We supply handling equipment to machine tool builders. Several of them want a six-axis arm that hangs from their carriage above a lathe and swaps parts through the open door. It needs a double three-jaw gripper, so that one grip takes the finished part and the other puts in the blank. Parts are round, 60 mm across and up to 1.5 kg each. Payload is 7 kg at the wrist with the gripper counted in, and it has to stand 210 N there when the arm jerks. The wrist must hold 16.6 N m about each of its first two axes and 9.4 N m about the last. Expect a swap a minute, two shifts a day, in coolant spray and chips that get hosed off.

From the vertical axis I need 800 mm to the wrist centre and 300° of swing. The three main axes should do 250°/s and the wrist axes 450°/s. It should come back to a point within ±0.05 mm. If power or air fails, it may neither sag nor drop a part. Everything that hangs from the carriage, gripper included, stays under 60 kg, and the part that doesn't turn fits in 500 x 240 mm seen from below. The carriage has six M10 bolts coming down in three pairs. The first pair is 176 mm apart and the other two 168 mm, with 167 and then 180 mm between pairs. The tool flange is ISO 9409-1-31.5-4-M5, because some builders fit their own gripper. The cabinet gives 200 V and 1.2 kW, and there's air at 0.5 MPa. Keep the leads out of the wet as far as you can.

We'll build 400 a year. As you know, we're a foundry with a machine shop. A mould takes at most 12 risers and 12 chills, and there will be no hard tooling for this number.

**Design reasoning**

## What hanging over a lathe asks

Gravity doesn't load the vertical axis J1; it has to accelerate the stretched arm. J2 carries everything at full reach. The double gripper is about 3.3 kg, so two 1.5 kg parts make 6.3 kg of the 7 kg allowed.

The links are 50 mm from J1 to J2, 440 mm to J3, then 35 mm across and 420 mm along to the wrist centre. Reach is 50 + 440 + √(420² + 35²) = 912 mm.

With the load's centre 1.04 m from J2, the payload asks 7 × 9.81 × 1.04 = 71 N m. I estimate 80 N m more for the links, so J2 must hold about 150 N m.

## Layout

| Choice | Taken | Alternative, and why it loses |
|---|---|---|
| Gears | strain wave | Planetary: 3 arcmin of backlash at 800 mm is 0.7 mm, against ±0.05 |
| J2 motor | across the turret, with a belt; 122 mm from the arm's middle to the cover's top, before the shaft brake is added | In line with the reducer: the 124 mm motor would end about 200 mm out |
| J1 motor | beside the axis | On the axis: it blocks the bore that the harness needs |
| Pivots J2, J3 | held on both sides | One side: J1's peak of 333 N m would tilt J2's 80 mm roller ring with nothing to share it. A second bearing 122 mm away takes it as 2.7 kN |
| Fork of the upper arm | bolted from two halves | One piece: the J3 output enters its leg by 5 mm, and the elbow has only 1.5 mm of room on the other side, so it can't be put in |

The turret's harness-side cheek is removable for the same reason.

## Torque and speed, axis by axis

Rated torque is motor torque × reduction × 0.72, or the reducer's rating if that is lower. For J2, 600 W at 3000 rpm is 1.91 N m; × 134.7 × 0.72 = 185 N m, so the reducer's 178 rules.

| Axis | Needed, N m | Rated / peak, N m | Speed, °/s | Motor, rpm |
|---|---|---|---|---|
| J1 | acceleration only | 139 / 333 | 300 | 5060 |
| J2 | about 150 | 178 / 433 | 280 | 6280 |
| J3 | about 60 | 82 / 178 | 360 | 5550 |
| J4 | 16.6 | 23.4 / 50 | 550 | 6230 |
| J5 | 16.6 | 21 / 44 | 550 | 6110 |
| J6 | 9.4 | 11.5 / 34 | 720 | 6000 |

All motors stay under their 6500 rpm. The stretched arm has about 14 kg m² about J1, so the peak gives 333 / 14 = 24 rad/s², and full speed in about 0.2 s if the motor keeps that torque up to it.

J1 ends on a dog and a hardened 10 mm pin, 69 mm from the axis: 333 / 0.069 = 4.8 kN. J2 ends on polyurethane pads of 18 x 76 mm. The shorter lever is 56 mm, so the drive's peak presses with 433 / 0.056 = 7.7 kN, about 8 MPa on the flat face that fillets and screw holes leave. These are over-travel stops, to be checked and renewed after a hit at speed.

## A gripper that swaps with half a turn

Two pneumatic grippers lean 55° to either side of the flange axis, so 180° on J6 exchanges them. The pads close from 68 to 56 mm, which covers 60 mm parts. At 600 N and a friction of 0.3, serrated pads hold 180 N. A 1.5 kg part at 3 g, plus the 19 N of the sprung star that seats it, asks 1.5 × 29.4 + 19 = 63 N.

## Pieces

| Pieces | Material | Process, and what it asks of the shape |
|---|---|---|
| Base, turret, arm halves, elbow, forearm, wrist, crowned covers, junction box, gripper bracket | A356 | Sand cast and milled: mostly 5 mm walls (3.5 in covers, 8 in the bracket), 1.5° draft, 2.5 mm stock on main faces |
| Carrier plate | S235, 20 mm | Laser, drilled |
| Shroud, hatch | DC01, 1.5 mm | Laser; shroud bent in two halves |
| Motor plates | S235; J4 in 5052 | Laser, tapped |
| Rings under output screws | C45 | Laser |
| Journals, wrist ring, tool flange | C45 | Turned; bearing seats ground |
| Cable tubes | acetal | Turned |
| Conduit plates, connector plate, work stops | 5052 | Laser; conduit plates bent |
| Adapter, fingers, nose cap | 6061-T6 | Turned or milled |
| Finger pads | C45 | Laser, teeth milled and hardened |
| Gaskets | NBR, 1 mm | Laser |

Sand casting suits 400 a year without hard tooling. Its price is feeding: screw columns and bearing bosses are two to three times as thick as the walls, so they need risers or chills. The steel rings keep the output screws' heads from sinking into the aluminium. J4's motor sits enclosed in the elbow, so its plate and standoffs are aluminium, to lead its heat into the housing.

Bought parts include the motors with brake and absolute encoder, reducers with crossed roller bearings, belts, bearings, fluororubber seals, grippers, valves and connectors.

## Leads and air

The harness passes J1 to J4 along their axes, so these joints twist it and don't bend it. Clips sized to the bundle keep the twist away from the plugs. Acetal tubes guard it from the spinning shafts of J1 and J4. The J6 leads leave the wrist through the hollow J5 ring.

Air and sensor leads for the tool surface at a box on the forearm and run on in corrugated conduit, then in a free loop to the gripper. All of that is outside, in the wet.

## Building and servicing it

1. The turret goes into the base with the J1 reducer, then the upper arm goes onto the turret's belt side.
2. The elbow, already carrying forearm and wrist, goes onto the open fork. The removable halves close over both pivots.
3. The J2 and J3 journals float by 0.5 mm until their bearings have centred them, and are then clamped, so they don't strain the reducers.
4. The harness is threaded at mid-travel, and the covers close. The carrier, shroud, conduit and grippers follow.

Belts are tensioned by pulling the motor's plate along 4 mm of slot. The encoders' backup cell is changed through the shroud's hatch. Notches and gauge holes restore zero on J2 to J6.

## Check against the brief

- **Payload 7 kg, gripper included:** met by estimate; J2 holds about 150 of 178 N m. With 7 kg on top of the gripper it would need about 182 N m, 2% over.
- **210 N at the wrist:** to be tested.
- **Parts of 60 mm and 1.5 kg:** met by estimate; 63 N asked, 180 N held at a friction of 0.3.
- **Wrist moments:** met by the drives, at 23.4, 21 and 11.5 N m. The reducers are special robot builds, and their bearings must be confirmed with the maker.
- **Reach 800 mm:** met, 912.
- **Swing 300°:** met, 340.
- **Speeds:** within the motors' 6500 rpm, at least 280°/s on the main axes and 550°/s at the wrist. Not shown under load: lifting the stretched arm at 250°/s asks 150 / (134.7 × 0.72) = 1.5 N m of J2's motor at 5610 rpm, to be checked on its torque curve.
- **±0.05 mm:** to be tested.
- **No sagging or dropping:** missed while J2 and J3 hang on their belts alone. Every motor has a spring brake and each gripper a holding spring. On J1 to J5 the brake holds through the belt. If J2's or J3's belt tears, the arm falls on whoever reaches in below, so these two reducers need a spring brake on their own input shafts, and taller belt-side covers, since only 1 to 2 mm are free beyond the shafts' end screws; the brake's size has to be worked out. If J4's or J5's belt tears, the loaded gripper can swing down; whether they need such a brake too has to be settled before release. Brake torque and the spring's grip without air are to be tested.
- **Under 60 kg:** met by estimate. The mass budget is 46.7 kg; adding up the pieces gives nearer 53, which leaves 7 kg for the shaft brakes and taller covers. To be weighed with them.
- **500 x 240 mm:** met, about 436 x 214 over screw heads and hatch.
- **Carriage bolts:** met; the carrier plate has the six M10 threads.
- **Tool flange:** met; the standard leaves the flange's 5 mm hole open, so the pin is pressed into our adapter and comes off with it. In the flange, it would ask a hole of every builder's own gripper.
- **200 V, 1.2 kW:** the motors add up to 2 kW, but don't all work at once. To be tested over a cycle.
- **Air at 0.5 MPa:** met; the grippers are rated at it.
- **Coolant and hosing:** lip seals on all six joints and gaskets under the covers. On their belt side J2 and J3 rely on the reducers' own seals. To be spray-tested.
- **Leads out of the wet:** met down to the forearm; missed for the tool's leads from the box on. J6 would twist a conduit that ran on to the gripper, so these leads are sheathed in ether-based polyurethane of a coolant-proof grade, and the air tubes are made of it; how long they bear the motion of J5 and J6 is to be tested.
- **A swap a minute:** about 240,000 a year. Life of harness and gears is to be tested.
- **400 a year, 12 risers and 12 chills:** trial castings must show that both suffice. The castings need no hard tooling. The gripper bracket is one of them, because an extruded profile would need a die. Whether its 8 mm walls suffice in A356 isn't shown yet: 210 N at the middle of one part, 130 mm out, bends a wall 100 mm wide with 27 N m. That is 26 MPa in the plain wall, and the metal yields at about 80 MPa even without heat treatment. The floor at the adapter's screws, the notches of the tapped holes and fatigue must be worked out before release.

The weak spot in use is the conduit's arch. The folding upper arm presses it aside, and the fingers can brush it when J5 bends far. A turned forearm can also meet the fork near the ends of J3. The controller must keep the fingers and the forearm clear; how long the conduit bears the pressing is to be tested.

To be done before release, since the model below doesn't have them yet: the shaft brakes of J2 and J3, with their taller covers. Also to be settled by then: whether J4 and J5 need such brakes, and whether the gripper bracket is strong enough.

design.py (build123d, millimetres) builds the pieces and their assembly, and ends with product, the parts list, where each made piece names the folder of its shop programs. Its other words: bodies: what moves as one, the first standing still; joins: how the copies of a body hold; joints: a tree, each at 0 in the pose drawn; stops: copies that meet at the end of a range; couples: gears, screws, belts and cables; springs: their two ends; cables: drawn only; order: each copy with the way it comes from, and how far; show: about six seconds of the product at work; stands: false if it is held, hung or bolted down; mounted: what a wall, door or bench holds; yearly: how many are made in a year; spec: the ratings, loads, sizes and flows of such a product; drives: what moves each axis; tools: tool points with their payload. Part 1 of 6:

FILE: design.py
"""Ceiling-mounted six-axis machine tending arm, 7 kg payload, with a double three-jaw gripper."""

import functools
import math
from collections import namedtuple

from build123d import *

# Each link lies in its own frame: X along the link, Z along its pitch axis, +Z on the harness side and -Z on the belt side.

# ---------------------------------------------------------------- patterns and machined features

# kind: face, pocket, spot (a milled round), pad (a drilled spot face), notch (from each point at its angle), seat (a fitting bore),
# vee (a right-angled groove of length d along x), bore (a seat finished from its far end),
# land (a fitting boss), drill, ream, pin (reamed to its floor), tap, blind (a blind thread).
# at: points on the plane, or a function that gives the outline; the tool goes from top to bottom along the plane's normal.
Cut = namedtuple("Cut", "name kind d at top bottom plane", defaults=[Plane.XY])
CENTRE = [(0, 0)]


def ring(circle, count, start=0.0, centre=(0, 0)):
    return [polar(circle / 2, start + 360 * k / count, centre) for k in range(count)]


def polar(radius, angle, centre=(0, 0)):
    return centre[0] + radius * math.cos(math.radians(angle)), centre[1] + radius * math.sin(math.radians(angle))


def paired(points):
    """The points and their mirror images about the first axis."""
    return [(x, side * y) for x, y in points for side in ((1, -1) if y else (1,))]


def within(frame, points):
    return [tuple((frame * Pos(x, y)).position)[:2] for x, y in points]


# ---------------------------------------------------------------- axes and pose

SHOULDER_HEIGHT = 487.5  # J2 above the lowest point of the elbow
MOUNT = 345  # mounting face above J2
SHOULDER_OFFSET = 50  # J1 to J2
UPPER_ARM = 440  # J2 to J3
ELBOW_OFFSET = 35  # J3 to J4
FOREARM = 420  # J3 to J5, along J4
WRIST = 80  # J5 to the tool flange
J2_POSE = 27  # upper arm back from plumb
J3_POSE = 47  # forearm folded in from square
J5_POSE = 10  # flange dipped from the line of the forearm

J2_AT, J3_AT, J4_AT, J5_AT = (-SHOULDER_OFFSET, 0), (UPPER_ARM, 0), (ELBOW_OFFSET, 0), (FOREARM, 0)
BASE = Pos(0, 0, SHOULDER_HEIGHT)
TURRET = BASE * Rot(90, 0, 0)
ARM = TURRET * Pos(*J2_AT) * Rot(0, 0, J2_POSE - 90)
ELBOW = ARM * Pos(*J3_AT) * Rot(0, 0, -90 - J3_POSE)
FORE = ELBOW * Pos(0, ELBOW_OFFSET)
HAND = FORE * Pos(*J5_AT) * Rot(0, 0, J5_POSE)
ALONG_X = Plane.YZ.location
TOOL = HAND * Pos(WRIST, 0) * ALONG_X
FLIP = Rot(180, 0, 0)

# ---------------------------------------------------------------- castings and fasteners

WALL = 5
COVER_WALL = 3.5
DRAFT = 1.5
CAST_FILLET = 3
STOCK = 2.5  # left on the castings for machining
SKIM = 1.6  # the same on small seats
LEAD_IN = 0.5
GASKET_SHEET, GASKET = 1, 0.8  # as cut, and squeezed by a fifth under its cover
GROMMET_SQUEEZE = 0.4  # on the radius
THIN_SHEET = 2
PILOT = 2  # depth of the recess that centres a reducer's output
SEAT_PLAY = 0.03  # off the spigot of a located part
PRESS = 0.02  # interference of dowels, and of outer bearing rings in N7
SLIDE = 0.025  # off a journal, on which the inner bearing ring floats
PITCH = {3: 0.5, 4: 0.7, 5: 0.8, 6: 1.0, 10: 1.5, 25: 1.5}
CLEAR = {3: 3.4, 4: 4.5, 5: 5.5, 6: 6.6, 10: 11}
CAP_HEAD = {3: (5.5, 2.5), 4: (7, 3), 5: (8.5, 4), 6: (10, 5), 10: (16, 8)}  # ISO 4762: head, key
BUTTON_HEAD = {3: (5.7, 2), 4: (7.6, 2.5), 5: (9.5, 3)}  # ISO 7380: head, key
COVER_GRIP = 6  # cover under a screw's head
COVER_THREAD = 9
RECESS, NOTCH = 11, 10  # round a sunk screw's head; the same, open to a cover's edge
WASHER = (4.3, 9, 0.8)  # ISO 7089 M4
DOWEL, DOWEL_LENGTH = 5, 10
# A diamond pin has a dowel's shank, and a head that bears on two lands: across the lands, their width, angle of the flanks
DIAMOND_HEAD, DIAMOND_LAND, DIAMOND_FLANK = 4.94, 1, 30
# Each pair of zero notches takes a 5 mm gauge key: J2 with the upper arm plumb, J3 with the forearm square, J4 at 0
ZERO_NOTCH, ZERO_DEPTH = 5, 3

# ---------------------------------------------------------------- drives

# Strain wave units with crossed roller output bearing: flange from z = 0 up, output face at z = out, body down to z = -depth.
# They are the gear maker's builds for robots, each round a cup component set of the catalogue at its full size (high-torque series but for J4):
# size 32 is 110 x 44, 25 is 85 x 37, 20 is 70 x 33.5 and 17 is 60 x 32.5.
# count: screws in the flange; cover: from the back face to the teeth; cup: from there to the output ring;
# land: bare length of the output ring under its pilot; shaft_from, shaft_to: the input shaft's ends or shoulders.
Gear = namedtuple("Gear", "size ratio flange thick circle screw count body depth cover cup out land hub hub_circle hub_screw "
                          "bore shaft shaft_from shaft_to back_circle rated grams")
GEAR = {
    1: Gear(32, 80, 147, 11, 132, 5, 12, 115, 32, 7, 38, 25, 0.5, 97, 80, 5, 36, 54, -29, 72, 64, 153, 4300),
    2: Gear(32, 100, 110, 45, 100, 5, 12, 90.5, 8, 8, 38, 54, 0.5, 80, 64, 5, 0, 20, -8, 70, 0, 178, 2500),
    3: Gear(25, 80, 97, 8, 91, 3, 20, 85, 23, 5, 28.5, 20, 0.5, 64, 52, 4, 0, 20, -23, 33, 0, 82, 1400),
    4: Gear(20, 50, 90, 7, 81, 3, 12, 72, 26, 7, 27, 16, 0.5, 62, 52, 3, 21, 34, -23, 48, 42, 25, 1050),
    5: Gear(17, 50, 66, 13, 59, 3, 12, 52, 4, 4, 25, 38, 5.5, 42, 30, 3, 0, 14, -2, 37, 0, 21, 500),
    6: Gear(17, 50, 66, 10, 59, 3, 12, 52, 4, 4, 24.5, 31, 0.5, 42, 32, 3, 8, 14, -1, 13, 46, 21, 430),
}
GEAR_SCREWS = 12  # in each output's bolt ring up to J5
GEAR_START = 15  # first screw of a ring, from the unit's x axis
GEAR_EFFICIENCY = 0.72
# The pilot alone centres an output. ISO 8752 spring pins, driven into drilled holes once it is seated, key it;
# they stand unevenly, so that the joint goes together one way only: diameter, angles.
HUB_PINS, HUB_PIN_LENGTH = {1: (5, (0, 150)), 2: (5, (0, 150)), 3: (5, (0, 150)), 6: (3, (90, 180, 270))}, 12
# Steel under the heads of the output screws, which would sink into the castings: width, thickness.
SCREW_RING = {1: (14, 4), 2: (12, 3), 3: (9, 2), 4: (10, 3), 5: (8, 1.5)}
PULLEY_BOLTS = {1: (45, 4, 30), 4: (27.5, 3, 16)}  # six screws into the end of a hollow shaft: circle, size, length
# A cable tube is centred in the reducer's back by its spigot, which ends short of the input shaft, and runs in a steady at its other end.
TUBE_END, TUBE_WALL, TUBE_PLAY, TUBE_SPIGOT, TUBE_FIT = {1: 102.5, 4: 66}, 1.5, 1, 1.5, 0.06
STEADY_SHEET, STEADY_PLAY, STEADY_RIM = 1.5, 0.25, 5
SHAFT_PLAY = 0.2  # round a reducer's input shaft

# AC servo motors with brake and absolute encoder, short built-in types up to J5: flange face on z = 0, shaft up, sockets on the +x side.
# shoulder: of the shaft, above the flange; shaft_length: from there on.
Servo = namedtuple("Servo", "watts frame corner length flange pilot circle screw shaft shoulder shaft_length plug grams")
SERVO = {
    1: Servo(600, 80, 104, 100, 8, 70, 90, 5, 14, 5, 21, 91, 2000),
    2: Servo(600, 60, 79, 124, 6, 50, 70, 4, 14, 5, 21, 115, 1700),
    3: Servo(400, 60, 79, 108, 6, 50, 70, 4, 14, 5, 21, 99, 1400),
    4: Servo(150, 40, 51.5, 88, 5, 30, 46, 3, 8, 4, 10, 81, 550),
    6: Servo(100, 40, 51.5, 100, 5, 30, 46, 3, 8, 3, 13, 35, 550),
}
SERVO[5] = SERVO[4]
SERVO_RPM, SERVO_TOP_RPM = 3000, 6500
# Shaft ends with a DIN 6885 A key; a screw and a wide washer draw the hub against the collar.
Shaft = namedtuple("Shaft", "collar hub key key_length in_shaft in_hub screw screw_length washer")
SHAFT = {14: Shaft(17, 24, 5, 16, 3, 2.3, 5, 12, (5.5, 18, 2)), 8: Shaft(10, 13, 2, 8, 1.2, 1, 3, 8, (3.2, 9, 0.8))}
HUB_PROUD = 1  # past the end of its shaft
MOTOR_SOCKETS, MOTOR_SOCKET = {1: (5.5, 10), -1: (-5.5, 8)}, 4  # keyed, for power and brake and for the encoder: place, diameter; height
MOTOR_ROOM = (68, 64, 12)  # opening in which a 60 frame slides
J1_PLATE, MOTOR_PLATE, J4_PLATE, SMALL_PLATE = 5, 4, 5, 3  # thickness
PLATE_SLOTS = paired([(-42, 31.5), (-58, 31.5)])  # of the J2 and J3 plate, from the motor; beside the belt
PLATE_PAD = 3  # on which that plate lies, for the depth of its threads
# A belt slips over the open end of the reducer's pulley as the motor goes in. A spring balance on an eye screw in the plate then
# tensions it, and the plate's screws are tightened.
SLOT_TRAVEL, PULL_AT = 4, {1: (-44, 0), 2: (-50, 0), 4: (-36, -27), 5: (-19.5, 0)}
# An ISO 7089 washer bridges the slot under each screw's head
PLATE_WASHER = {1: (5.3, 10, 1), 2: WASHER, 3: WASHER, 4: (6.4, 12, 1.6), 5: (3.2, 7, 0.5)}

# Round-tooth belts; teeth: of the pulley on the reducer.
Belt = namedtuple("Belt", "pitch width teeth span hub rim")
BELT = {1: Belt(5, 15, 40, 135, 2, 1.5), 2: Belt(5, 15, 32, 115, 2, 1.5), 3: Belt(5, 15, 32, 175, 2, 1.5), 4: Belt(3, 6, 40, 48, 2, 1),
        5: Belt(3, 6, 32, 105, 2, 1)}
DRIVER = {n: BELT[n]._replace(teeth=teeth) for n, teeth in zip(BELT, (32, 24, 28, 30, 24))}  # the pulley on each motor
TOOTH = {5: (0.57, 1.17, 1.9), 3: (0.38, 0.8, 1.1)}  # HTD: pitch line above the land, back above the pitch line, tooth height
PULLEY_FACE = {5: 17, 3: 7}

BEARING, SMALL_BEARING = (40, 52, 7), (35, 44, 5)  # 6808, 6707
JOURNAL_SEAL, J1_SEAL, J4_SEAL = (40, 52, 5), (150, 166, 8), (90, 96, 4)
RING_SEAL, J5_SEAL, J6_SEAL, FLANGE_CAP = (35, 45, 4), (42, 52, 4), (45, 52, 4), (16, 4)
J1_LAND, SEAL_SLEEVE, SLEEVE_PRESS = 149, 12, 0.08  # the steel sleeve on which the J1 lip runs: its seat, width and interference
# The J2 and J3 journals float by their play in bore and screw holes: the bearing centres each on the reducer's axis, and its screws then clamp it.
# The J5 ring sits in a seat that is bored in line with the reducer's.
Journal = namedtuple("Journal", "d bore length spigot spigot_length flange thick circle screw count play")
JOURNAL, WRIST_RING = Journal(40, 32, 22, 43, 7.5, 63, 4, 53, 4, 8, 0.5), Journal(35, 30, 16, 45.5, 5, 59, 3, 52, 3, 4, 0)
TUBE_FLANGE = 3
# Each lead is a thin sleeve of loose, greased FEP cores, which twist freely between two clips. Power: three phases and earth of 0.75 mm2
# (0.34 from J4 on) and the brake pair; encoder: supply, return, backup and a screened pair.
POWER_D, ENCODER_D, SIGNAL_D, AIR_D, SENSOR_D, EARTH_D = {n: 6.5 if n < 4 else 5 for n in GEAR}, 3.5, 4.5, 4, 3, 3
# From the junction box on, the tool's leads are sheathed in ether-based polyurethane of a coolant-proof grade, and the air tubes are made of it
TOOL_LEAD_D, CELL_LEAD_D = 4, 1.2
# A P-clip grips the harness on each link; its bore is that of the bundle there.
Clip = namedtuple("Clip", "bore screw reach height")
CLIP_BAND, CLIP_WIDTH = 0.8, 10
CLIP = {link: Clip(bore, screw, bore / 2 + screw + 3, bore / 2 + CLIP_BAND + 0.2)
        for link, bore, screw in (("base", 20, 4), ("turret", 20, 4), ("upper arm", 17, 4), ("elbow", 15, 4), ("forearm", 13, 4),
                                  ("conduit", 23, 4))}
BUFFER = (12, 50, 4)  # rubber stop, just past the folded end of J3

# ---------------------------------------------------------------- base (heights above J2)

RIM = 155  # top of the turret's skirt
NECK_R, NECK_BOTTOM = 88, RIM + 1
FOOT, FOOT_THICK, FOOT_HOLES = 200, 14, paired([(80, 80), (-80, 80)])
FOOT_DOWELS = paired([(60, 88)])
FOOT_WASHER = (10.5, 25, 4)  # DIN 7349 M10
BOX_END, BOX_HALF, BOX_BOTTOM = 215, 54, 173  # motor and connector box
BOX_RIM_HALF = 63  # the rim that carries the cover
J1_SEAT = 215  # flange of the J1 reducer
DECK = J1_SEAT + GEAR[1].out - PILOT
DECK_TOP = DECK + 13
GALLERY_R, GALLERY_TOP = 60, DECK_TOP + 7  # outside this radius the deck lies higher, over the stop dog
J1_MOTOR_FACE = 280
J1_MOTOR_AT = (BELT[1].span, 0)
J1_PLATE_SLOTS = paired([(-51, 36), (49, 36)])  # from the motor
# The hard stop: a dog, dowelled to the reducer's flange, meets a buffer on a hardened pin in the deck just past each end of the range.
# It holds the drive's peak torque; after a hit at speed the dog, pin and buffer are renewed
DOG_ANGLE, DOG_FROM, DOG_LUG_FROM, DOG_TO, DOG_DOWELS = 2 * GEAR_START, 58, 62, 74, paired([(66, 6)])
DOG_PLAY = 0.1  # of its holes on the two dowels, so that both go in
DOG_FOOT, DOG_BODY, DOG_LUG = (48, 5), (24, 11), (8, 23)  # length and height of its three steps
J1_STOP_R, J1_STOP_TIP, J1_STOP_BOSS, STOP_PIN, STOP_BUFFER = 69, DECK, 22, (10, 40), (9.7, 15, 11)
J1_STOP_AT, J1_STOP_SEAT = polar(J1_STOP_R, 180 + DOG_ANGLE), GALLERY_TOP + 14
EARTH_ANGLE, EARTH_LUG = -90, 0.8
EARTH_AT, EARTH_SEAT = (64, 0), GALLERY_TOP + 4
J1_CLIP_AT, J1_CLIP_POST = (-50, -CLIP["base"].reach), 30  # from the motor
# A guard on three such posts lies between the harness and the J1 belt drive, and steadies the cable tube
GUARD_POSTS, GUARD_END, GUARD_HALF = [*paired([J1_CLIP_AT]), (20, 33)], 32, 39
BASE_COVER_SEAT, BASE_COVER = MOUNT - 5, 4
BASE_COVER_SCREWS = paired([(-81, 0), polar(81, 135), (0, 81), (60, 55), (110, 55), (157, 55), (206, 44)])
PANEL_AT, PANEL_SIZE, PANEL_WINDOW, PANEL_THICK = (0, 258), (92, 162), (66, 146), 4
PANEL_SCREWS = paired([(40, 66), (-40, 66), (40, 22), (-40, 22)])
PANEL_RIB = 24  # on each side of the window; it holds the plate's threads, and runs up to the foot, which feeds it as it freezes
SOCKETS, POWER_SOCKET_D, SIGNAL_SOCKET_D = [(5, 48), (-14, 9)], 40, 25
AIR_INLET_AT, AIR_INLET_D = (22, 6), 10
BOARD_AT, BOARD_SIZE, BOARD_THICK, BOARD_STANDOFF = (0, -45), (60, 52), 1.6, 8
BOARD_HOLES = paired([(26, 22), (-26, 22)])
# The backup cell (IEC AA) lies outside the connector plate, with its cap toward the hatch
CELL, CELL_AT, CELL_HEIGHT, CELL_HOLDER = (14.3, 50.3), (4, -31), 14, (22, 60)
CELL_SCREWS, CELL_FOOT, CELL_LEAD_AT, CELL_CAP = [(-16, -15), (12, 15)], 4, (-4, 16), (18, 6)  # from the holder's middle
CELL_BUSH = (7, PANEL_THICK + 1)  # takes the holder's two leads through the plate: hole, length
BOARD_PLUGS, BOARD_INLET, BOARD_CELL_PLUG = {n: (9 * (n - 3.5), 15.5) for n in GEAR}, (-18, -5.75), (18, -19)
BOARD_PLUG = 6  # height as mated
TAB_AT, TAB_SEAT = (0, 161), 94  # J1 index tab: y, height; its boss

# ---------------------------------------------------------------- carriage

# The shroud is two halves that meet under the base
SHROUD_X, SHROUD_HALF, SHROUD_BOTTOM, SHROUD_TOP, SHROUD_SHEET = (-105, 325), 105, 170, 440, 1.5
HATCH_X, HATCH_Z, HATCH_EDGE = (91, 280), (178, 400), 11
FLOOR_SCREW = (-55, -93)
RIVET_NUT_D, RIVET_NUT = 7, 9  # hole, and length behind the sheet
CARRIER = 20
CARRIAGE_THREADS = paired([(-57, 88), (110, 84), (290, 84)])  # for M10 bolts from the carriage above
SHROUD_SCREWS = (25, 80)  # from the middle, on both ends

# ---------------------------------------------------------------- turret

HUB_R = 86
ROUND = math.sqrt(0.5)  # the fullness of a circle
# Control sections of the bowl that closes round the J2 motor: height, front, widest line, back, half width, fullness at front and back.
BOWL = [(RIM + STOCK, -HUB_R, 0, HUB_R, HUB_R, ROUND, ROUND), (135, -HUB_R, 0, HUB_R, HUB_R, ROUND, ROUND), (117, -83, 3, 89, 85, ROUND, ROUND),
        (95, -73, 9, 91, 84, 1.5, 0.8), (81, -55, 3, 57, 84, 3.4, 1.6), (60, -10, 8, 41, 84, 3.4, 2.5), (54, 27, 31, 35, 54, 3, 3)]
CHEEK_IN, CHEEK_SEAT = 70, 87
CHEEK_FLOOR, BELT_FLOOR = 78, 80
Oval = namedtuple("Oval", "r0 r1 length bow", defaults=[None])  # two circles, joined by tangents or by arcs of radius bow
CHEEK, CHEEK_OVAL = Pos(*J2_AT) * Rot(0, 0, 71.5), Oval(66, 37, 119, 260)
BELT_CHEEK, BELT_OVAL = Pos(*J2_AT) * Rot(0, 0, 66), Oval(67, 49, BELT[2].span)
CHEEK_SCREWS = paired([(148, 0), (93, 45), (-42, 40)])
BELT_SCREWS = paired([(156.5, 0), (110, 42.5), (20, 57), (-46, 37)])
# A crown: height above the seat, how far the outline is drawn in there, and how much more at its far end.
CHEEK_CROWN = [(0, 0, 0), (8, 1.5, 2), (16, 6, 11), (24, 13.5, 22), (30, 21, 32)]
BELT_CROWN = [(0, 0, 0), (9, 2, 0), (19, 6.5, 0), (27.5, 12, 0), (34, 18, 0)]
SUPPORT_SCREWS, SUPPORT_DOWELS = [(-38, 108), (-32, 90), (5, 78), (13, 94)], [(-15, 84), (-28, 123)]
TURRET_WINDOW_AT, TURRET_WINDOW = (-4, 114), 38
TURRET_CLIP = CHEEK * Pos(58, -CLIP["turret"].reach, CHEEK_SEAT)
J2_CONNECTOR, CONNECTOR, CONNECTOR_REACH = CHEEK * Pos(34, -20, CHEEK_SEAT), (36, 20, 12), 16  # under the turret cover
BOWL_FLAT = Pos(*J2_AT) * Rot(0, 0, 48) * Pos(66, 0) * Rot(0, 0, 180) * ALONG_X  # clears the arm at the front end of J2
# Just past each end of J2 the arm's flank lands flat on a polyurethane bumper, which is screwed into a pocket in the bowl.
# They hold the drive's peak torque; after a hit at speed the bumper is renewed
BUMPER, BUMPER_PLATE, BUMPER_SCREWS, BUMPER_SIDE = (18, 76, 9), 2, ring(44, 2, 90), -12
BUMPER_POCKET, BUMPER_PLAY, BUMPER_RIM, BUMPER_WALL = 2, 0.8, 4, 13  # depth, and play all round; metal beside it and behind it
STRIKES = [(54.5, 68, 88), (77, 64, -56)]  # front and rear: the flank's normal, its distance from the axis, the lever
BOWL_BEAD, BOWL_BEAD_D = [(44.5, 81, 67), (57, 90.5, 58), (64.5, 97, 47.5), (70, 103.5, 31)], 5
CHEEK_BLEND = 10
NOSE_PLATE_SEAT, NOSE_PLATE, NOSE_PLATE_SCREWS = 82.5, (42, 30, 109), [(-15, 149), (15, 149)]  # width at top and bottom, lowest point
LIFTING_BOSSES = [((37, 138), 96), ((-57, 144), 85)]  # place, height
FAR_BOSS_AT, FAR_BOSS = (52, 128), 82
BOSS_BLEND = [(0, -26), (15, -26), (7, -10, 20), (6.8, -1), (0, -1)]  # radius, height from the top of the rear lifting boss

# ---------------------------------------------------------------- upper arm

BARREL_R, BARREL_HALF = 64, 69
J2_WALL = 15  # behind the reducer's flange, so that its threads stay blind
BARREL_BOSS = 2 * BARREL_R - 7
STOP_RIB, STOP_RIB_DEPTH = [(62, 62), (99, -54)], 18  # inside the arm, from flank to flank where the J2 bumpers strike
ARM_SPLIT, ARM_EDGE = 28, 13
ARM_BACK = [(0, 64), (70, 60), (140, 59), (210, 62), (280, 66), (340, 60), (390, 42)]
ARM_FRONT = [(0, -64), (70, -57), (140, -45), (220, -41), (300, -47), (345, -45), (390, -34)]
CROTCH, CROTCH_LEAN, CROTCH_CORNER = (317, 0), 22, 12
J3_FOLD, FOLD_PLAY = 70, 4.5  # the crotch is cut back at the front for the folded forearm
ARM_NEAR = [(-80, 66), (40, 66), (110, 58), (220, 57), (290, 59), (460, 59)]  # half width along the arm
ARM_FAR = [(-80, 67), (40, 67), (130, 66), (200, 69), (265, 84), (330, 84), (460, 80)]
LEG, LEG_OVAL = Pos(*J3_AT) * Rot(0, 0, 177), Oval(54, 49, 177)
LEG_IN, LEG_SEAT, BELT_LEG_SEAT = 60, 82, 92
LEG_FLOOR, BELT_LEG_FLOOR = 68, 70
J3_SUNK = 3  # the reducer reaches so far into the belt leg
# Control sections of the blend in which the harness leg runs out along the arm, in the form of BOWL.
LEG_FLARE = [(48, -45, 0, 230, 47.5, ROUND, 0.3), (62, -45, 0, 190, 47.5, ROUND, 0.3), (61, -45, 0, 100, 47.5, ROUND, 0.4),
             (61, -45, 0, 50, 47, ROUND, ROUND), (82, -45, 0, 45, 46, ROUND, ROUND)]
LEG_SCREWS = paired([(218.5, 0), (176, 41.5), (-8, 45.5), (-46.5, 0)])
LEG_CROWN = [(0, 0, 0), (6, 1.5, 0), (12, 6, 2), (17, 12.5, 5), (20, 19, 8)]
ARM_SCREWS, ARM_SCREW_SEAT = [(102, 47), (195, 49), (102, -38), (195, -28), (-50, 20), (-50, -20)], 49
CROTCH_SCREWS, CROTCH_SCREW_SEAT = [(305, 4), (308, -18)], 64
ARM_DOWELS = [(150, 49), (245, -32)]
LEG_WINDOW_AT, LEG_WINDOW = (258, 10), 60
LEG_CLIP = LEG * Pos(120, -CLIP["upper arm"].reach, 77)
LEG_RIB = [(386, 30), (399, 27), (414, 47), (432, 52), (404, 54)]  # on the belt leg's inner face
LEG_RIB_STEP = [(385, 29), (399, 26), (404, 33), (391, 38)]

# ---------------------------------------------------------------- elbow

ELBOW_HALF, ELBOW_EDGE, ELBOW_BOSS_R, ELBOW_BOSS = 53, 12, 51, 59
ELBOW_FRONT, ELBOW_TOP, ELBOW_BOTTOM, ELBOW_BROW = 85, -53, 88, (12, 76, -18)  # the top slopes from x to x, down to y
ELBOW_REAR = Plane(origin=polar(53, 169), x_dir=polar(1, 79), z_dir=polar(1, 169)).shift_origin((*polar(7, 79, polar(53, 169)), 0))
ELBOW_COVER = (142, 104, 13)  # length, width, corner
ELBOW_CROWN = [(0, 0, 0), (8, 1.5, 3), (16, 5.5, 12), (23, 12, 26), (28, 22, 42)]
ELBOW_SCREWS = paired([(62, 43), (-62, 43)])
ELBOW_PANEL, ELBOW_PANEL_DEPTH = [(-26, -44.5, 1), (-58.5, -44.5, 3), (-53, -15, 1), (-42, -32, 30)], 2  # sunk, behind each boss
ROOT = ELBOW_FRONT + 1  # the forearm's rear face
J3_WALL = 13.5  # behind the reducer's flange
J4_WALL = 63  # inner face of the elbow's front wall
# Plate and standoffs are aluminium, and carry the J4 motor's heat to the housing
J4_STANDOFF, J4_STANDOFFS = 35, [(65, 27), (65, -27), (7, 27)]
J4_MOTOR_FACE = J4_WALL - J4_STANDOFF - J4_PLATE
J4_MOTOR_AT = (ELBOW_OFFSET - BELT[4].span, 0)
J4_CLIP_AT, J4_CLIP_POST = (-73, -8), 60  # from the motor
J4_NOTCH = (60, -45)  # radius and angle

# ---------------------------------------------------------------- forearm and wrist

FORE_HALF, FORE_TIP_R, FORE_TAPER_FROM, FORE_EDGE = 51, 45.5, 230, 14
FORE_NEAR = [(70, 50), (125, 50), (170, 41), (480, 41)]  # half width along the forearm
FORE_FAR = 52
FORE_SEAT, FORE_BELT_SEAT, FORE_BELT_WALL = 43, 74, 6
FORE_COVER = (168, 48, 43)  # rear edge, half height there, radius at the wrist
FORE_CROWN = [(0, 0), (6, 1), (11, 4), (14, 7), (16, 11)]
FORE_SCREWS = paired([(175, 41), (303, 39), (412, 37), (457, 0)])
FORE_WINDOW = (184, 339, 62)  # from, to, height
FORE_CLIP_AT = (240, 36)  # on the rim of the window
WRIST_CLIP_AT, WRIST_CLIP_POST = (0, 9 - SERVO[6].plug), 8  # on the J6 motor's side
# The wrist clip is a disc inside the J5 ring, with a keyhole for each J6 lead: diameter, thickness; a keyhole's mouth over its bore
WRIST_CLIP, KEYHOLE_MOUTH = (27, 3), 0.7
COVER_DIMPLE = (387, -31)
FORK_HALF, FORK_FROM = 34.5, 351
FORE_PADS = [(93, 34), (160, 36), (160, -36)]  # round pads on the near side
J5_MOTOR_FACE = FORE_BELT_SEAT - 7
J5_MOTOR_AT = (FOREARM - BELT[5].span, 0)
J5_PLATE_SLOTS = paired([(16, 28), (-16, 28)])  # from the motor
RING_SEAT, J5_POCKET = 40, 41.5
GAUGE_HOLES = [(360, -42), (395, -42)]  # for the gauge that sets the flange, and so J5 and J6, to zero
WRIST_R, WRIST_HALF, WRIST_WALL = 42, 33, 25.5
WRIST_BOSS, WRIST_CHANNEL = 21.5, (27, 24.5)  # under the bearing; width and height of the way for the motor's sockets
# The tail holds the end of the J6 motor, and swings in a hollow of the fork's crotch
TAIL, TAIL_HALF, TAIL_WALL, TAIL_EDGE, TAIL_SWING = [(0, 26.5), (-55, 26.5), (-71, 20.5)], 26.5, 4, 8, 76
TAIL_ROOM = TAIL_HALF + 2  # half the width of the hollow that it swings through
NOSE_CAP = 23.5  # covers the J6 reducer and holds its seal
FLANGE_THICK = 10
J6_SEAT = WRIST - FLANGE_THICK - GEAR[6].out
J6_WALL = 11  # behind the reducer's flange
FLANGE_D, FLANGE_RECESS, FLANGE_CIRCLE, FLANGE_COLLAR = 40, 20, 31.5, J6_SEAL[0]  # ISO 9409-1-31.5-4-M5
FLANGE_THREADS, FLANGE_DOWEL = ring(FLANGE_CIRCLE, 4, 45), ring(FLANGE_CIRCLE, 1)
FLANGE_SCREWS, FLANGE_SCREW_SEAT = ring(GEAR[6].hub_circle, 8, 22.5), 4  # between the tool's holes; below the face

# ---------------------------------------------------------------- dress pack on the forearm

DRESS_SHEET = 2.5
NEAR_TOP = FORE_SEAT + GASKET + FORE_CROWN[-1][0]
FAR_TOP = FORE_BELT_SEAT + GASKET + FORE_CROWN[-1][0]
DRESS_SCREWS, EAR_SCREW = paired([(186, 28)]), (282, -34.5)
JUNCTION_AT, JUNCTION, JUNCTION_FLOOR, LID = (327, 0), (104, 62, 47), 5, 4
JUNCTION_SCREWS, FEED_D, FEED_APART = [(-36, 0), (36, 0)], 14, 5.2  # from the middle of the box
LID_SCREWS = paired([(43, 22), (-43, 22)])
GLAND_D, GLAND_HEIGHT, GLAND_WALL = 25, 25, 6  # M25 x 1.5; above the box's underside; the wall that carries its thread
LEAD_HOLE_AT, LEAD_HOLE_D, BOX_WALL = (-6, 22), 10, (25.8, 30.6)  # sensor lead; inner and outer face of the wall there
SILENCER_AT, SILENCER_SEAT, BARB = (14, 37), 30.8, 6  # the valves exhaust through a tube to it
VALVE, VALVES, VALVE_HOLES = (62, 10, 25.5), paired([(0, 16)]), [(-27, 0), (27, 0)]
VALVE_FACE = VALVES[0][1] - VALVE[1] / 2
SHELF_Y = -37  # where the shelves are bent up
CONDUIT, THIN_CONDUIT = 32, 23
# The fittings stand clear of the fork when the forearm lies on its rubber stop.
NEAR_FITTING, FAR_FITTING, THIN_FITTING = (209, 29), (236, 29), (283, 29)  # along the forearm, out from the cover
SHELVES = {1: (178, 266), -1: (216, 304)}  # from and to, on the near and the far plate
FITTING_BEND, FITTING_NECK, FITTING_ARM = 45, 11, 46
CONDUIT_WAY = [(268, -114, 74), (292, -147, 46), (302, -180, 12), (298, -197, -25), (274, -188, -75), (244, -140, -113)]
THIN_CONDUIT_WAY, CONDUIT_POST = [(296, -98, -120), (325, -99, -120), (358, -66, -121)], 16
CONDUIT_POST_AT, CONDUIT_TURN = (392, 0), -45  # on the far plate; the conduit ends on the J5 axis
CLINCH_HOLE = 7.1  # of that self-clinching post
CONDUIT_PAST_CLIP, END_SLEEVE = 15, 8
TIE_PLATE_X, TIES = 196, [(-5, 10), (-5, 33), (18, 33), (42, 12), (42, 31)]  # y, out from the plate
TIE_PLATE_HOLES = [(-5, 21.5), (18, 10)]

# ---------------------------------------------------------------- double gripper

ADAPTER_D, ADAPTER, ADAPTER_RECESS, ADAPTER_SCREWS = 68, 24, 3, paired([(6.5, 27), (-6.5, 27)])
ADAPTER_BORE = FLANGE_D + 0.1  # D8 on the standard's h8
ADAPTER_DRAIN = (3, 160, 3)  # diameter, angle, height
BRACKET_DOWELS, GRIPPER_DOWELS = ring(52, 2), ring(50, 2, 90)
BRACKET_HOLES = [(-36, 45), (-13, 45)]
BRACKET_HALF, BRACKET_WIDTH, BRACKET_WALL, BRACKET_HEEL, BRACKET_SLOPE = 55, 100, 8, 10, 79
BRACKET_SCREW_SEAT = 7  # spot faced in the cast floor, through the driver holes
GRIPPER_ANGLE = 55  # from the flange's axis
GRIPPER_D, GRIPPER_SHOULDER, GRIPPER, GRIPPER_CIRCLE, GRIPPER_TURN = 78, 47, 66, 60, {-1: 22, 1: 14}
AIR_PORTS, PORT_OUT, PORT_LENGTH = [(60, 32), (115, 10)], 7, 11  # elbow fittings that open and close: angle, height
JAW_SENSOR_AT, JAW_SENSOR = (120, 23), (6, 12, 8)
# The sprung star: three springs push it out with 7 N, and with 19 N when a blank has pressed it down onto its base.
STOP_POST, STOP_BASE, STOP_TRAVEL, STOP_THICK, STOP_REACH = 73, 10, 6, 6, 60
STOP_SCREWS, STOP_SCREW_SEAT, STOP_GUIDES = ring(12, 3, 60), 6.5, ring(88, 3, 60)
GUIDE, GUIDE_HEAD, GUIDE_THREAD = 5, (9, 4), (4, 5)  # shoulder screws
SPRING_D, SPRING_WIRE, SPRING_COILS, SPRING_FREE, SPRING_FITTED = 7.6, 0.6, 5, 16, 12.5
SPRING_SEAT = STOP_BASE + STOP_TRAVEL - SPRING_FITTED
JAW_FROM, JAW_TO, JAW_WIDTH, JAW_PROUD, JAW_STROKE, JAW_SCREWS = 16, 46, 14, 2, 6, [(23.5, 0), (31, 0)]
FINGER, FINGER_FOOT, FINGER_WIDTH = (39, 55, 44), 12, 20  # inner face, outer face, height
FINGER_FROM, FINGER_HEEL = 19, 8
CENTRING_SLEEVE, PAD_LEDGE = (4.3, 6, 5), 2  # round each finger screw; under the pad, against turning
PAD, PAD_HEIGHT, PAD_SCREW_SEAT = (20, 18, 5), 33, 51.5  # exchangeable steel pad on a finger's inner face
PAD_GROOVES, PAD_PITCH, PAD_TOOTH, PAD_RELIEF = 8, 2, 0.85, (6.5, 1.5)  # hardened teeth across the way out; round the thread
SENSOR, SENSOR_SHEET = (56, 28, 20), 2
SENSOR_AT, SENSOR_TURN, SENSOR_HOLES = (-64, 72), 60, [(-23, -9), (23, 9)]
HOSE_TAB, HOSE_TAB_SCREWS = 2, [(-43, 0), (-43, -42)]
HOSE_TAB_X, HOSE_TAB_BEND, HOSE_LEAF = (-51, -14), 40, 32  # its leaf is bent forward, clear of the forearm
HOSE_EYE, HOSE_EYE_D = (21, 19), 16  # on the leaf
DISTRIBUTOR_AT, DISTRIBUTOR, DISTRIBUTOR_SCREWS = (11, -41), (46, 16, 14), ring(34, 2)  # inside the bracket's far end
DISTRIBUTOR_PORTS, PLUG = [-16.5, -5.5, 5.5, 16.5], (9, 12)  # M8 plugs: the tool lead and three sensors
SIDE_SCREWS = [(-30, 4), (44, 4), (-22, 50)]  # in the near end of the bracket


# ================================================================ outlines and bodies

def oval(size, inset=0.0, shorter=0.0):
    r0, r1, length = size.r0 - inset, size.r1 - inset, size.length - shorter
    r1 += shorter * (size.r0 - size.r1) / size.length
    if size.bow:
        a, b = size.bow - inset - r0, size.bow - inset - r1
        x = (length ** 2 + a * a - b * b) / (2 * length)
        y = math.sqrt(a * a - x * x)
        angles = math.degrees(math.atan2(y, -x)), math.degrees(math.atan2(y, length - x))
    else:
        angles = [math.degrees(math.acos((r0 - r1) / length))] * 2
    start, start_below, end, end_below = paired([polar(r0, angles[0]), polar(r1, angles[1], (length, 0))])
    with BuildSketch() as outline:
        with BuildLine():
            for p, q in ((start_below, end_below), (end, start)):
                RadiusArc(p, q, inset - size.bow) if size.bow else Line(p, q)
            ThreePointArc(end_below, (length + r1, 0), end)
            ThreePointArc(start, (-r0, 0), start_below)
        make_face()
    return upward(outline.face())


def upward(face):
    return face if face.normal_at().Z > 0 else -face


def rounded(width, height, radius, at=(0, 0)):
    with BuildSketch() as outline:
        with Locations(at):
            RectangleRounded(width, height, radius)
    return outline.face()


def disc(diameter, at=(0, 0)):
    return Pos(*at) * Face(Wire.make_circle(diameter / 2))


def polygon(corners):
    """An outline through (x, y) or (x, y, corner radius)."""
    with BuildSketch() as outline:
        Polygon(*[c[:2] for c in corners], align=None)
        for corner in corners:
            if len(corner) > 2:
                fillet(outline.vertices().sort_by_distance((*corner[:2], 0))[0], corner[2])
    return upward(outline.face())


def pierced(face, *holes):
    """The face less holes: (diameter, points), or (diameter, points, travel) for slots along x."""
    with BuildSketch() as outline:
        add(face)
        for d, points, *travel in holes:
            with Locations(*points):
                SlotCenterToCenter(travel[0], d, mode=Mode.SUBTRACT) if travel else Circle(d / 2, mode=Mode.SUBTRACT)
    return outline.face()


def prism(face, start, end, plane=Plane.XY):
    return Solid.extrude(plane.offset(start) * face, plane.z_dir * (end - start))


def drafted(outline, start, end, plane=Plane.XY):
    """outline(inset) drawn from start to end, narrowing by the draft; it has its own size at the end."""
    spread = abs(end - start) * math.tan(math.radians(DRAFT))
    return lofted([(start, outline(-spread)), (end, outline(0))], plane, ruled=True)


def boss(diameter, at, start, end, plane=Plane.XY):
    way = 1 if end > start else -1
    spread = abs(end - start) * math.tan(math.radians(DRAFT))
    return Solid.make_cone(diameter / 2 + spread, diameter / 2, abs(end - start),
                           Plane(plane.from_local_coords((*at, start)), z_dir=plane.z_dir * way))


def lofted(levels, plane=Plane.XY, ruled=False):
    return Solid.make_loft([(plane.offset(level) * face).outer_wire() for level, face in levels], ruled)


def turned(profile):
    """A solid of revolution about Z through (radius, z) or (radius, z, fillet)."""
    return Solid.revolve(Plane.XZ * polygon(profile), 360, Axis.Z)


def blunted(solid, axis, *ends, radius=CAST_FILLET):
    """The solid with the edges of its first (0) or last (-1) face along the axis rounded."""
    return solid.fillet(radius, [edge for end in ends for edge in solid.faces().sort_by(axis)[end].edges()])


def sculpted(rows):
    """A smooth body along Y from its control sections: four conic patches, closed at both ends."""
    patches = [Face.make_bezier_surface([[(r[end], r[0], 0), (r[end], r[0], side * r[4]), (r[2], r[0], side * r[4])] for r in rows],
                                        [[1, r[fullness], 1] for r in rows])
               for end, fullness in ((1, 5), (3, 6)) for side in (1, -1)]
    return Solid(Shell(patches + [Face(Wire([patch.edges().sort_by(Axis.Y)[k] for patch in patches])) for k in (0, -1)]))


def beyond(level, way, plane=Plane.XY):
    """All that lies past a level."""
    return prism(Face.make_rect(1200, 1200), level, level + way * 600, plane)


def flank(stations, side, inset=0.0, smooth=True):
    """All that lies outside a limb's side, whose half width is given along x."""
    points = [(x, side * (half - inset)) for x, half in stations]
    with BuildSketch() as outline:
        with BuildLine():
            Spline(*points, tangents=[(1, 0), (1, 0)]) if smooth else FilletPolyline(*points, radius=60)
            Polyline(points[-1], (points[-1][0], side * 200), (points[0][0], side * 200), points[0])
        make_face()
    return prism(outline.face(), -200, 200, Plane.XZ)


def half_limb(plan, parting, side, outside, edge):
    """Half a limb: its plan drawn from the parting with draft, cut to its flank, with the edge between them rounded."""
    reach = 130
    with BuildPart() as half:
        add(lofted([(parting, plan(0)), (parting + side * reach, plan(reach * math.tan(math.radians(DRAFT))))], ruled=True))
        add(outside, mode=Mode.SUBTRACT)
        fillet([e for e in half.edges() if min(abs((e @ t).Z - parting) for t in (0, 1)) > 1], edge)
    return half.part


def cutters(cut):
    """What a machined feature takes away."""
    way, depth = (1 if cut.top > cut.bottom else -1), abs(cut.top - cut.bottom)
    if cut.kind in ("face", "pocket"):
        return [prism(cut.at(), cut.bottom, cut.top, cut.plane) if cut.at else beyond(cut.bottom, way, cut.plane)]
    if cut.kind == "notch":
        return [prism(Pos(x, y) * Rot(0, 0, angle) * oval(Oval(cut.d / 2, cut.d / 2, NOTCH)), cut.bottom, cut.top, cut.plane)
                for x, y, angle in cut.at]
    r = cut.d / 2
    if cut.kind == "vee":
        groove = prism(polygon([(-depth, cut.top), (0, cut.bottom), (depth, cut.top)]), -r, r, Plane.YZ)
        return [cut.plane * Pos(*point) * groove for point in cut.at]
    profile = [(0, 0), (r, 0), (r, -depth), (0, -depth)]
    if cut.kind == "seat":
        profile[1:2] = [(r + LEAD_IN, 0), (r, -LEAD_IN)]
    elif cut.kind == "land":
        profile = [(r, 0), (r + 16, 0), (r + 16, -depth), (r, -depth)]
    elif cut.kind == "pin":
        profile[3] = (0, -depth - r * math.tan(math.radians(30)))
    elif cut.kind in ("blind", "ream"):
        core, run_out = pilot_hole(cut)
        profile[3:] = [(core / 2, -depth), (core / 2, -depth - run_out), (0, -depth - run_out - core / 2 * math.tan(math.radians(20)))]
    tool = turned(profile)
    return [Plane(cut.plane.from_local_coords((*point, cut.top)), z_dir=cut.plane.z_dir * way) * tool for point in cut.at]


def pilot_hole(cut):
    """The drill under a tap or reamer, and how much deeper it goes."""
    return (round(cut.d - 0.2, 1), 1) if cut.kind in ("ream", "pin") else (round(cut.d - PITCH[cut.d], 2), 2 * PITCH[cut.d])


def hollowed(skin, room):
    with BuildPart() as casting:
        add(skin)
        add(room, mode=Mode.SUBTRACT)
    return casting.part


def machined(blank, cuts):
    with BuildPart() as piece:
        add(blank)
        for cut in cuts:
            add(cutters(cut), mode=Mode.SUBTRACT)
    return piece.part


def flat(face, thickness):
    with BuildPart() as sheet:
        extrude(face, amount=thickness, dir=(0, 0, 1))
    return sheet.part


# A flange bent up from the web's edge start-end (the web lies to its left); its outline has x along that edge and y away from the bend.
Fold = namedtuple("Fold", "start end outline angle", defaults=[90])


def leaf_frame(fold, thickness):
    """The inner face of a flange; z runs into the sheet."""
    bend = Plane((*fold.start, 2 * thickness), x_dir=Vector(fold.end) - Vector(fold.start), z_dir=(0, 0, -1)).location
    return bend * Rot(-fold.angle, 0, 0) * Pos(0, 0, thickness)


def folded(web, folds, thickness):
    """Bent sheet with an inner radius of one thickness."""
    with BuildPart() as sheet:
        extrude(web, amount=thickness, dir=(0, 0, 1))
        for fold in folds:
            start, along = Vector(fold.start), Vector(fold.end) - Vector(fold.start)
            edge = Plane(start, x_dir=along, z_dir=along.cross(Vector(0, 0, 1)))
            section = edge * Pos(along.length / 2, thickness / 2) * Face.make_rect(along.length, thickness)
            revolve(section, Axis(start + Vector(0, 0, 2 * thickness), -along), fold.angle)
            add(leaf_frame(fold, thickness) * prism(fold.outline, 0, thickness))
    return sheet.part


def flange_ring(gear, centre=(0, 0)):
    return ring(gear.circle, gear.count, 180 / gear.count, centre)


def hub_ring(gear, centre=(0, 0)):
    return FLANGE_SCREWS if gear is GEAR[6] else ring(gear.hub_circle, GEAR_SCREWS, GEAR_START, centre)


def hub_pins(n):
    return [polar(GEAR[n].hub_circle / 2, angle) for angle in HUB_PINS[n][1]]


def pin_holes(n, frame, top, bottom):
    return Cut(f"J{n} pin holes", "drill", HUB_PINS[n][0], within(frame, hub_pins(n)), top, bottom)


def zero_notch(radius, angle, centre, face, way, plane=Plane.XY):
    return Cut("zero notch", "notch", ZERO_NOTCH, [(*polar(radius, angle, centre), angle)], face, face + way * ZERO_DEPTH, plane)


def journal_ring(journal, centre=(0, 0)):
    return ring(journal.circle, journal.count, 180 / journal.count, centre)


def motor_holes(servo, centre=(0, 0)):
    return ring(servo.circle, 4, 45, centre)


# ================================================================ covers

def cover_skin(outline, crown):
    levels = [(height, outline(*drawn_in)) for height, *drawn_in in crown]
    return lofted([(-STOCK, outline(-0.4)), *levels[1:]])


def cover_room(outline, crown, screws, posts=()):
    """The hollow of a crowned shell, with a boss for each screw; posts hang from its top: (diameter, place, lower end)."""
    top = crown[-1][0]
    inside = [(height * (top - COVER_WALL) / top, outline(inset * 0.9 + COVER_WALL + 0.5, *more)) for height, inset, *more in crown[1:]]
    with BuildPart() as room:
        add(lofted([(-STOCK - 1, outline(COVER_WALL + 0.5)), *inside]))
        add([boss(RECESS + 5, at, top, -STOCK - 2) for at in screws], mode=Mode.SUBTRACT)
        for diameter, at, end in posts:
            add(boss(diameter, at, top, end), mode=Mode.SUBTRACT)
    return room.part


def cover_cuts(outline, crown, screws):
    edge = outline().outer_wire()
    ways = [edge.closest_points(Vector(at))[0] - Vector(at) for at in screws]
    return [Cut("gasket face", "face", 0, None, -STOCK, 0),
            Cut("screw holes", "drill", CLEAR[4], screws, 0, COVER_GRIP + 1),
            Cut("screw notches", "notch", NOTCH, [(*at, math.degrees(math.atan2(way.Y, way.X))) for at, way in zip(screws, ways)],
                crown[-1][0] + 1, COVER_GRIP)]


def gasket_outline(outline, screws):
    with BuildSketch() as gasket:
        add(outline(0.3))
        add(outline(4.5), mode=Mode.SUBTRACT)
        with Locations(*screws):
            Circle(7)
        add(outline(0.3), mode=Mode.INTERSECT)
    return pierced(gasket.face(), (CLEAR[4], screws))


cheek_outline = functools.partial(oval, CHEEK_OVAL)
belt_outline = functools.partial(oval, BELT_OVAL)
leg_outline = functools.partial(oval, LEG_OVAL)

def elbow_cover_outline(inset=0.0, shorter=0.0):
    length, width, corner = ELBOW_COVER
    return rounded(length - 2 * inset - shorter, width - 2 * inset, corner + shorter / 4 - min(inset, 5) * (shorter == 0), (-shorter / 2, 0))


def fore_cover_outline(inset=0.0):
    rear, half, radius = FORE_COVER[0] + inset, FORE_COVER[1] - inset, FORE_COVER[2] - inset
    return nosed([(rear, half)], radius, corner=5)


def nosed(shoulders, radius, corner=0):
    """An outline that is square at the rear, runs through the shoulders, and closes round the wrist's axis."""
    x, half = shoulders[-1]
    reach = math.hypot(FOREARM - x, half)
    touch = polar(radius, math.degrees(math.atan2(half, x - FOREARM) - math.acos(radius / reach)), J5_AT)
    upper = [*shoulders, touch]
    with BuildSketch() as outline:
        with BuildLine():
            Polyline(*upper[::-1], *[(x, -y) for x, y in upper])
            ThreePointArc((touch[0], -touch[1]), (FOREARM + radius, 0), touch)
        make_face()
        if corner:
            fillet(outline.vertices().group_by(Axis.X)[0], corner)
        if len(shoulders) > 1:
            fillet(outline.vertices().group_by(Axis.X)[1], 1000)
    return upward(outline.face())


BOX_SCREWS = within(Pos(*JUNCTION_AT), JUNCTION_SCREWS)
BOX_PAD = 8  # the J6 leads pass under the pads of the box's screws
FORE_POSTS = [(15, at, 0.5) for at in DRESS_SCREWS] + [(12, at, BOX_PAD) for at in BOX_SCREWS] + [(10, EAR_SCREW, 2.5)]
TURRET_COVER_CUTS = cover_cuts(cheek_outline, CHEEK_CROWN, CHEEK_SCREWS)
BELT_COVER_CUTS = cover_cuts(belt_outline, BELT_CROWN, BELT_SCREWS)
FORK_COVER_CUTS = cover_cuts(leg_outline, LEG_CROWN, LEG_SCREWS)
ELBOW_COVER_CUTS = cover_cuts(elbow_cover_outline, ELBOW_CROWN, ELBOW_SCREWS)
FOREARM_COVER_CUTS = [*cover_cuts(fore_cover_outline, FORE_CROWN, FORE_SCREWS),
                      Cut("plate threads", "blind", 6, DRESS_SCREWS, FORE_CROWN[-1][0], FORE_CROWN[-1][0] - 10),
                      Cut("box threads", "tap", 4, BOX_SCREWS, FORE_CROWN[-1][0], BOX_PAD - 0.5),
                      Cut("ear thread", "blind", 4, [EAR_SCREW], FORE_CROWN[-1][0], FORE_CROWN[-1][0] - COVER_THREAD),
                      Cut("dimple", "pad", 3, [COVER_DIMPLE], FORE_CROWN[-1][0], FORE_CROWN[-1][0] - 1),
                      Cut("feed-through", "drill", FEED_D, [JUNCTION_AT], FORE_CROWN[-1][0], 10)]


def make_turret_cover():
    return machined(hollowed(cover_skin(cheek_outline, CHEEK_CROWN), cover_room(cheek_outline, CHEEK_CROWN, CHEEK_SCREWS)), TURRET_COVER_CUTS)


def make_belt_cover():
    return machined(hollowed(cover_skin(belt_outline, BELT_CROWN), cover_room(belt_outline, BELT_CROWN, BELT_SCREWS)), BELT_COVER_CUTS)


def make_fork_cover():
    return machined(hollowed(cover_skin(leg_outline, LEG_CROWN), cover_room(leg_outline, LEG_CROWN, LEG_SCREWS)), FORK_COVER_CUTS)


def make_elbow_cover():
    return machined(hollowed(cover_skin(elbow_cover_outline, ELBOW_CROWN), cover_room(elbow_cover_outline, ELBOW_CROWN, ELBOW_SCREWS)),
                    ELBOW_COVER_CUTS)


def make_forearm_cover():
    return machined(hollowed(cover_skin(fore_cover_outline, FORE_CROWN), cover_room(fore_cover_outline, FORE_CROWN, FORE_SCREWS, FORE_POSTS)),
                    FOREARM_COVER_CUTS)


def make_turret_gasket():
    return flat(gasket_outline(cheek_outline, CHEEK_SCREWS), GASKET_SHEET)


def make_belt_gasket():
    return flat(gasket_outline(belt_outline, BELT_SCREWS), GASKET_SHEET)


def make_fork_gasket():
    return flat(gasket_outline(leg_outline, LEG_SCREWS), GASKET_SHEET)


def make_elbow_gasket():
    return flat(gasket_outline(elbow_cover_outline, ELBOW_SCREWS), GASKET_SHEET)


def make_forearm_gasket():
    return flat(gasket_outline(fore_cover_outline, FORE_SCREWS), GASKET_SHEET)


# ================================================================ base

def base_plan(inset=0.0):
    with BuildSketch() as outline:
        Circle(NECK_R - inset)
        add(base_box_plan(inset, BOX_RIM_HALF))
        fillet(outline.vertices().filter_by(lambda v: 40 < v.X < NECK_R and abs(v.Y) > 1), 12)
    return outline.face()


def base_box_plan(inset=0.0, half=BOX_HALF):
    return rounded(BOX_END - inset, 2 * (half - inset), max(11 - inset, 5), ((BOX_END - inset) / 2, 0))


def base_skin():
    foot = MOUNT - FOOT_THICK - SKIM
    with BuildPart() as skin:
        add(drafted(lambda inset: rounded(FOOT - 2 * inset, FOOT - 2 * inset, 18 - inset), MOUNT + STOCK, foot))
        add(boss(2 * NECK_R, (0, 0), MOUNT, NECK_BOTTOM - STOCK))
        add(drafted(base_box_plan, MOUNT + STOCK, BOX_BOTTOM))
        add(drafted(functools.partial(base_box_plan, half=BOX_RIM_HALF), MOUNT + STOCK, foot - 2))
        add(drafted(lambda inset: rounded(30 - 2 * inset, 98 - 2 * inset, 3 - inset, (BOX_END - 9, 0)), MOUNT + STOCK, BOX_BOTTOM + 3))
        add(beyond(BOX_END + STOCK, 1, Plane.YZ), mode=Mode.SUBTRACT)
        add(drafted(lambda inset: rounded(20 - 2 * inset, 34 - 2 * inset, 3 - inset, (TAB_SEAT - 10 + SKIM, 0)), BOX_BOTTOM + 1, NECK_BOTTOM - STOCK))
    return skin.part


J1_PLATE_SCREWS = within(Pos(*J1_MOTOR_AT), J1_PLATE_SLOTS)
PANEL_THREADS = within(Pos(*PANEL_AT), PANEL_SCREWS)


def base_room():
    inside, seal, eye = NECK_R - WALL, J1_SEAL[1] / 2 - 4, GEAR[1].shaft / 2 + 3.5
    with BuildPart() as room:
        add(blunted(prism(rounded(BOX_END - WALL - 60, 2 * (BOX_HALF - 4), 6, ((BOX_END - WALL + 60) / 2, 0)), BOX_BOTTOM + WALL, MOUNT + 9), Axis.Z,
                    0))
        add(prism(disc(2 * NECK_R + 2), 0, GALLERY_TOP), mode=Mode.SUBTRACT)
        add(turned([(0, NECK_BOTTOM - 9), (seal, NECK_BOTTOM - 9), (seal, NECK_BOTTOM + 12), (inside, NECK_BOTTOM + 18, WALL),
                    (inside + 2, DECK_TOP, WALL), (GALLERY_R, DECK_TOP, 1.5), (58.5, DECK + 1), (54, DECK - STOCK), (eye, DECK - STOCK),
                    (eye, DECK_TOP + STOCK), (50, DECK_TOP + STOCK), (55, GALLERY_TOP), (inside + 2, GALLERY_TOP, WALL),
                    (inside + 3, MOUNT - 26, WALL), (inside - 8, MOUNT - 18), (inside - 8, MOUNT + 9), (0, MOUNT + 9)]))
        add([prism(disc(15, at), MOUNT - 24, MOUNT + 10) for at in BASE_COVER_SCREWS], mode=Mode.SUBTRACT)
        stop = Pos(*J1_STOP_AT) * Rot(0, 0, 180 + DOG_ANGLE) * oval(Oval(J1_STOP_BOSS / 2, WALL, 18))
        add([prism(stop, GALLERY_TOP - 2, J1_STOP_SEAT), boss(14, EARTH_AT, GALLERY_TOP - 2, EARTH_SEAT + SKIM)], mode=Mode.SUBTRACT)
        for x, y in J1_PLATE_SCREWS:
            add(prism(rounded(13, 34, 6, (x, y + math.copysign(11, y))), J1_MOTOR_FACE - 12, J1_MOTOR_FACE + STOCK), mode=Mode.SUBTRACT)
        for at in ring(PANEL_WINDOW[0] + PANEL_RIB, 2, 0, PANEL_AT):
            add(prism(rounded(PANEL_RIB, PANEL_WINDOW[1], 6, at), BOX_END - 13, BOX_END, Plane.YZ), mode=Mode.SUBTRACT)
        add(prism(rounded(*PANEL_WINDOW, 6, PANEL_AT), BOX_END - 14, BOX_END + 14, Plane.YZ))
    return room.part


BASE_CUTS = [
    Cut("mounting face", "face", 0, None, MOUNT + STOCK, MOUNT),
    Cut("foot holes", "drill", CLEAR[10], FOOT_HOLES, MOUNT, MOUNT - FOOT_THICK - 2),
    Cut("rim", "face", 0, None, NECK_BOTTOM - STOCK, NECK_BOTTOM),
    Cut("foot bolt seats", "pad", FOOT_WASHER[1] + 1, FOOT_HOLES, MOUNT - FOOT_THICK - 2, MOUNT - FOOT_THICK),
    Cut("seal seat", "seat", J1_SEAL[1], CENTRE, NECK_BOTTOM, NECK_BOTTOM + J1_SEAL[2] + 1),
    Cut("index tab seat", "pocket", 0, lambda: rounded(24, 60, 10, (TAB_SEAT + 12, 0)), NECK_BOTTOM, SHROUD_BOTTOM),
    Cut("deck", "spot", 116, CENTRE, DECK - STOCK - 1, DECK),
    Cut("J1 pilot", "seat", GEAR[1].hub, CENTRE, DECK, DECK + PILOT),
    Cut("J1 output screws", "drill", CLEAR[5], hub_ring(GEAR[1]), DECK + PILOT, DECK_TOP + 1),
    pin_holes(1, Pos(), DECK + PILOT, DECK_TOP + 1),
    Cut("cover seat", "pocket", 0, lambda: base_plan(-1), MOUNT, BASE_COVER_SEAT),
    Cut("motor plate seat", "pocket", 0, lambda: rounded(125 + SLOT_TRAVEL, 92, 10, J1_MOTOR_AT), J1_MOTOR_FACE + STOCK + 1, J1_MOTOR_FACE),
    Cut("deck top", "spot", 102, CENTRE, DECK_TOP + STOCK + 1, DECK_TOP),
    Cut("stop pin hole", "ream", STOP_PIN[0] - PRESS, [J1_STOP_AT], J1_STOP_SEAT, DECK_TOP - 1),
    Cut("earth seat", "pad", 17, [EARTH_AT], EARTH_SEAT + SKIM + 1, EARTH_SEAT),
    Cut("foot dowels", "ream", DOWEL - PRESS, FOOT_DOWELS, MOUNT, MOUNT - DOWEL_LENGTH / 2),
    Cut("cover threads", "blind", 4, BASE_COVER_SCREWS, BASE_COVER_SEAT, BASE_COVER_SEAT - 8.5),
    Cut("motor plate threads", "tap", 5, J1_PLATE_SCREWS, J1_MOTOR_FACE, J1_MOTOR_FACE - 14),
    *[Cut("half the connector face", "pocket", 0, lambda: rounded(19, 134, 9.25, (BOX_END + 9.5, 0)), edge, (MOUNT + BOX_BOTTOM) / 2 + past)
      for edge, past in ((MOUNT, -0.2), (BOX_BOTTOM, 0.2))],
]
BASE_SIDE_HOLES = [
    Cut("connector plate threads", "blind", 4, PANEL_THREADS, BOX_END, BOX_END - 8.5, Plane.YZ),
    Cut("index tab thread", "blind", 5, [TAB_AT], TAB_SEAT, TAB_SEAT - 7, Plane.YZ),
    Cut("earth thread", "blind", 4, [EARTH_AT], EARTH_SEAT, EARTH_SEAT - 7.5),
]


def make_base():
    return machined(hollowed(base_skin(), base_room()), BASE_CUTS + BASE_SIDE_HOLES)


# ================================================================ turret

UPRIGHT = Plane.ZX.location * Rot(0, 0, 90)  # the base's axes, in the turret's frame
J2_MOTOR = BELT_CHEEK * Pos(BELT[2].span, 0)
BUMPER_SEATS = [Pos(*J2_AT) * Rot(0, 0, normal) * Pos(distance + BUMPER[2], lever, BUMPER_SIDE) * Rot(0, DRAFT, 180) * ALONG_X
                for normal, distance, lever in STRIKES]


def bowl(inset=0.0):
    rows = []
    for k, (height, front, widest, back, half, *fullness) in enumerate(BOWL):
        share = k / (len(BOWL) - 1)
        rows.append((height + inset * (3 * share - 1.3), front + inset * (1 - share / 2), widest, back - inset * (1 - share / 2),
                     half - inset, *fullness))
    return sculpted(rows)


def motor_plate_outline(inset=0.0):
    with BuildSketch() as outline:
        add(rounded(90 - 2 * inset, 66 - 2 * inset, 12 - inset, (-12, 0)))
        add(rounded(34 - 2 * inset, 76 - 2 * inset, 7 - inset, (-50, 0)))
    return outline.face()


def motor_pad(motor, floor):
    with BuildPart() as pad:
        add(prism(motor_plate_outline(-1), -floor, -floor - PLATE_PAD - SKIM))
        add(beyond(MOTOR_ROOM[0] / 2 - MOTOR_ROOM[2] - 3, 1, Plane.YZ), mode=Mode.SUBTRACT)
    return motor * pad.part
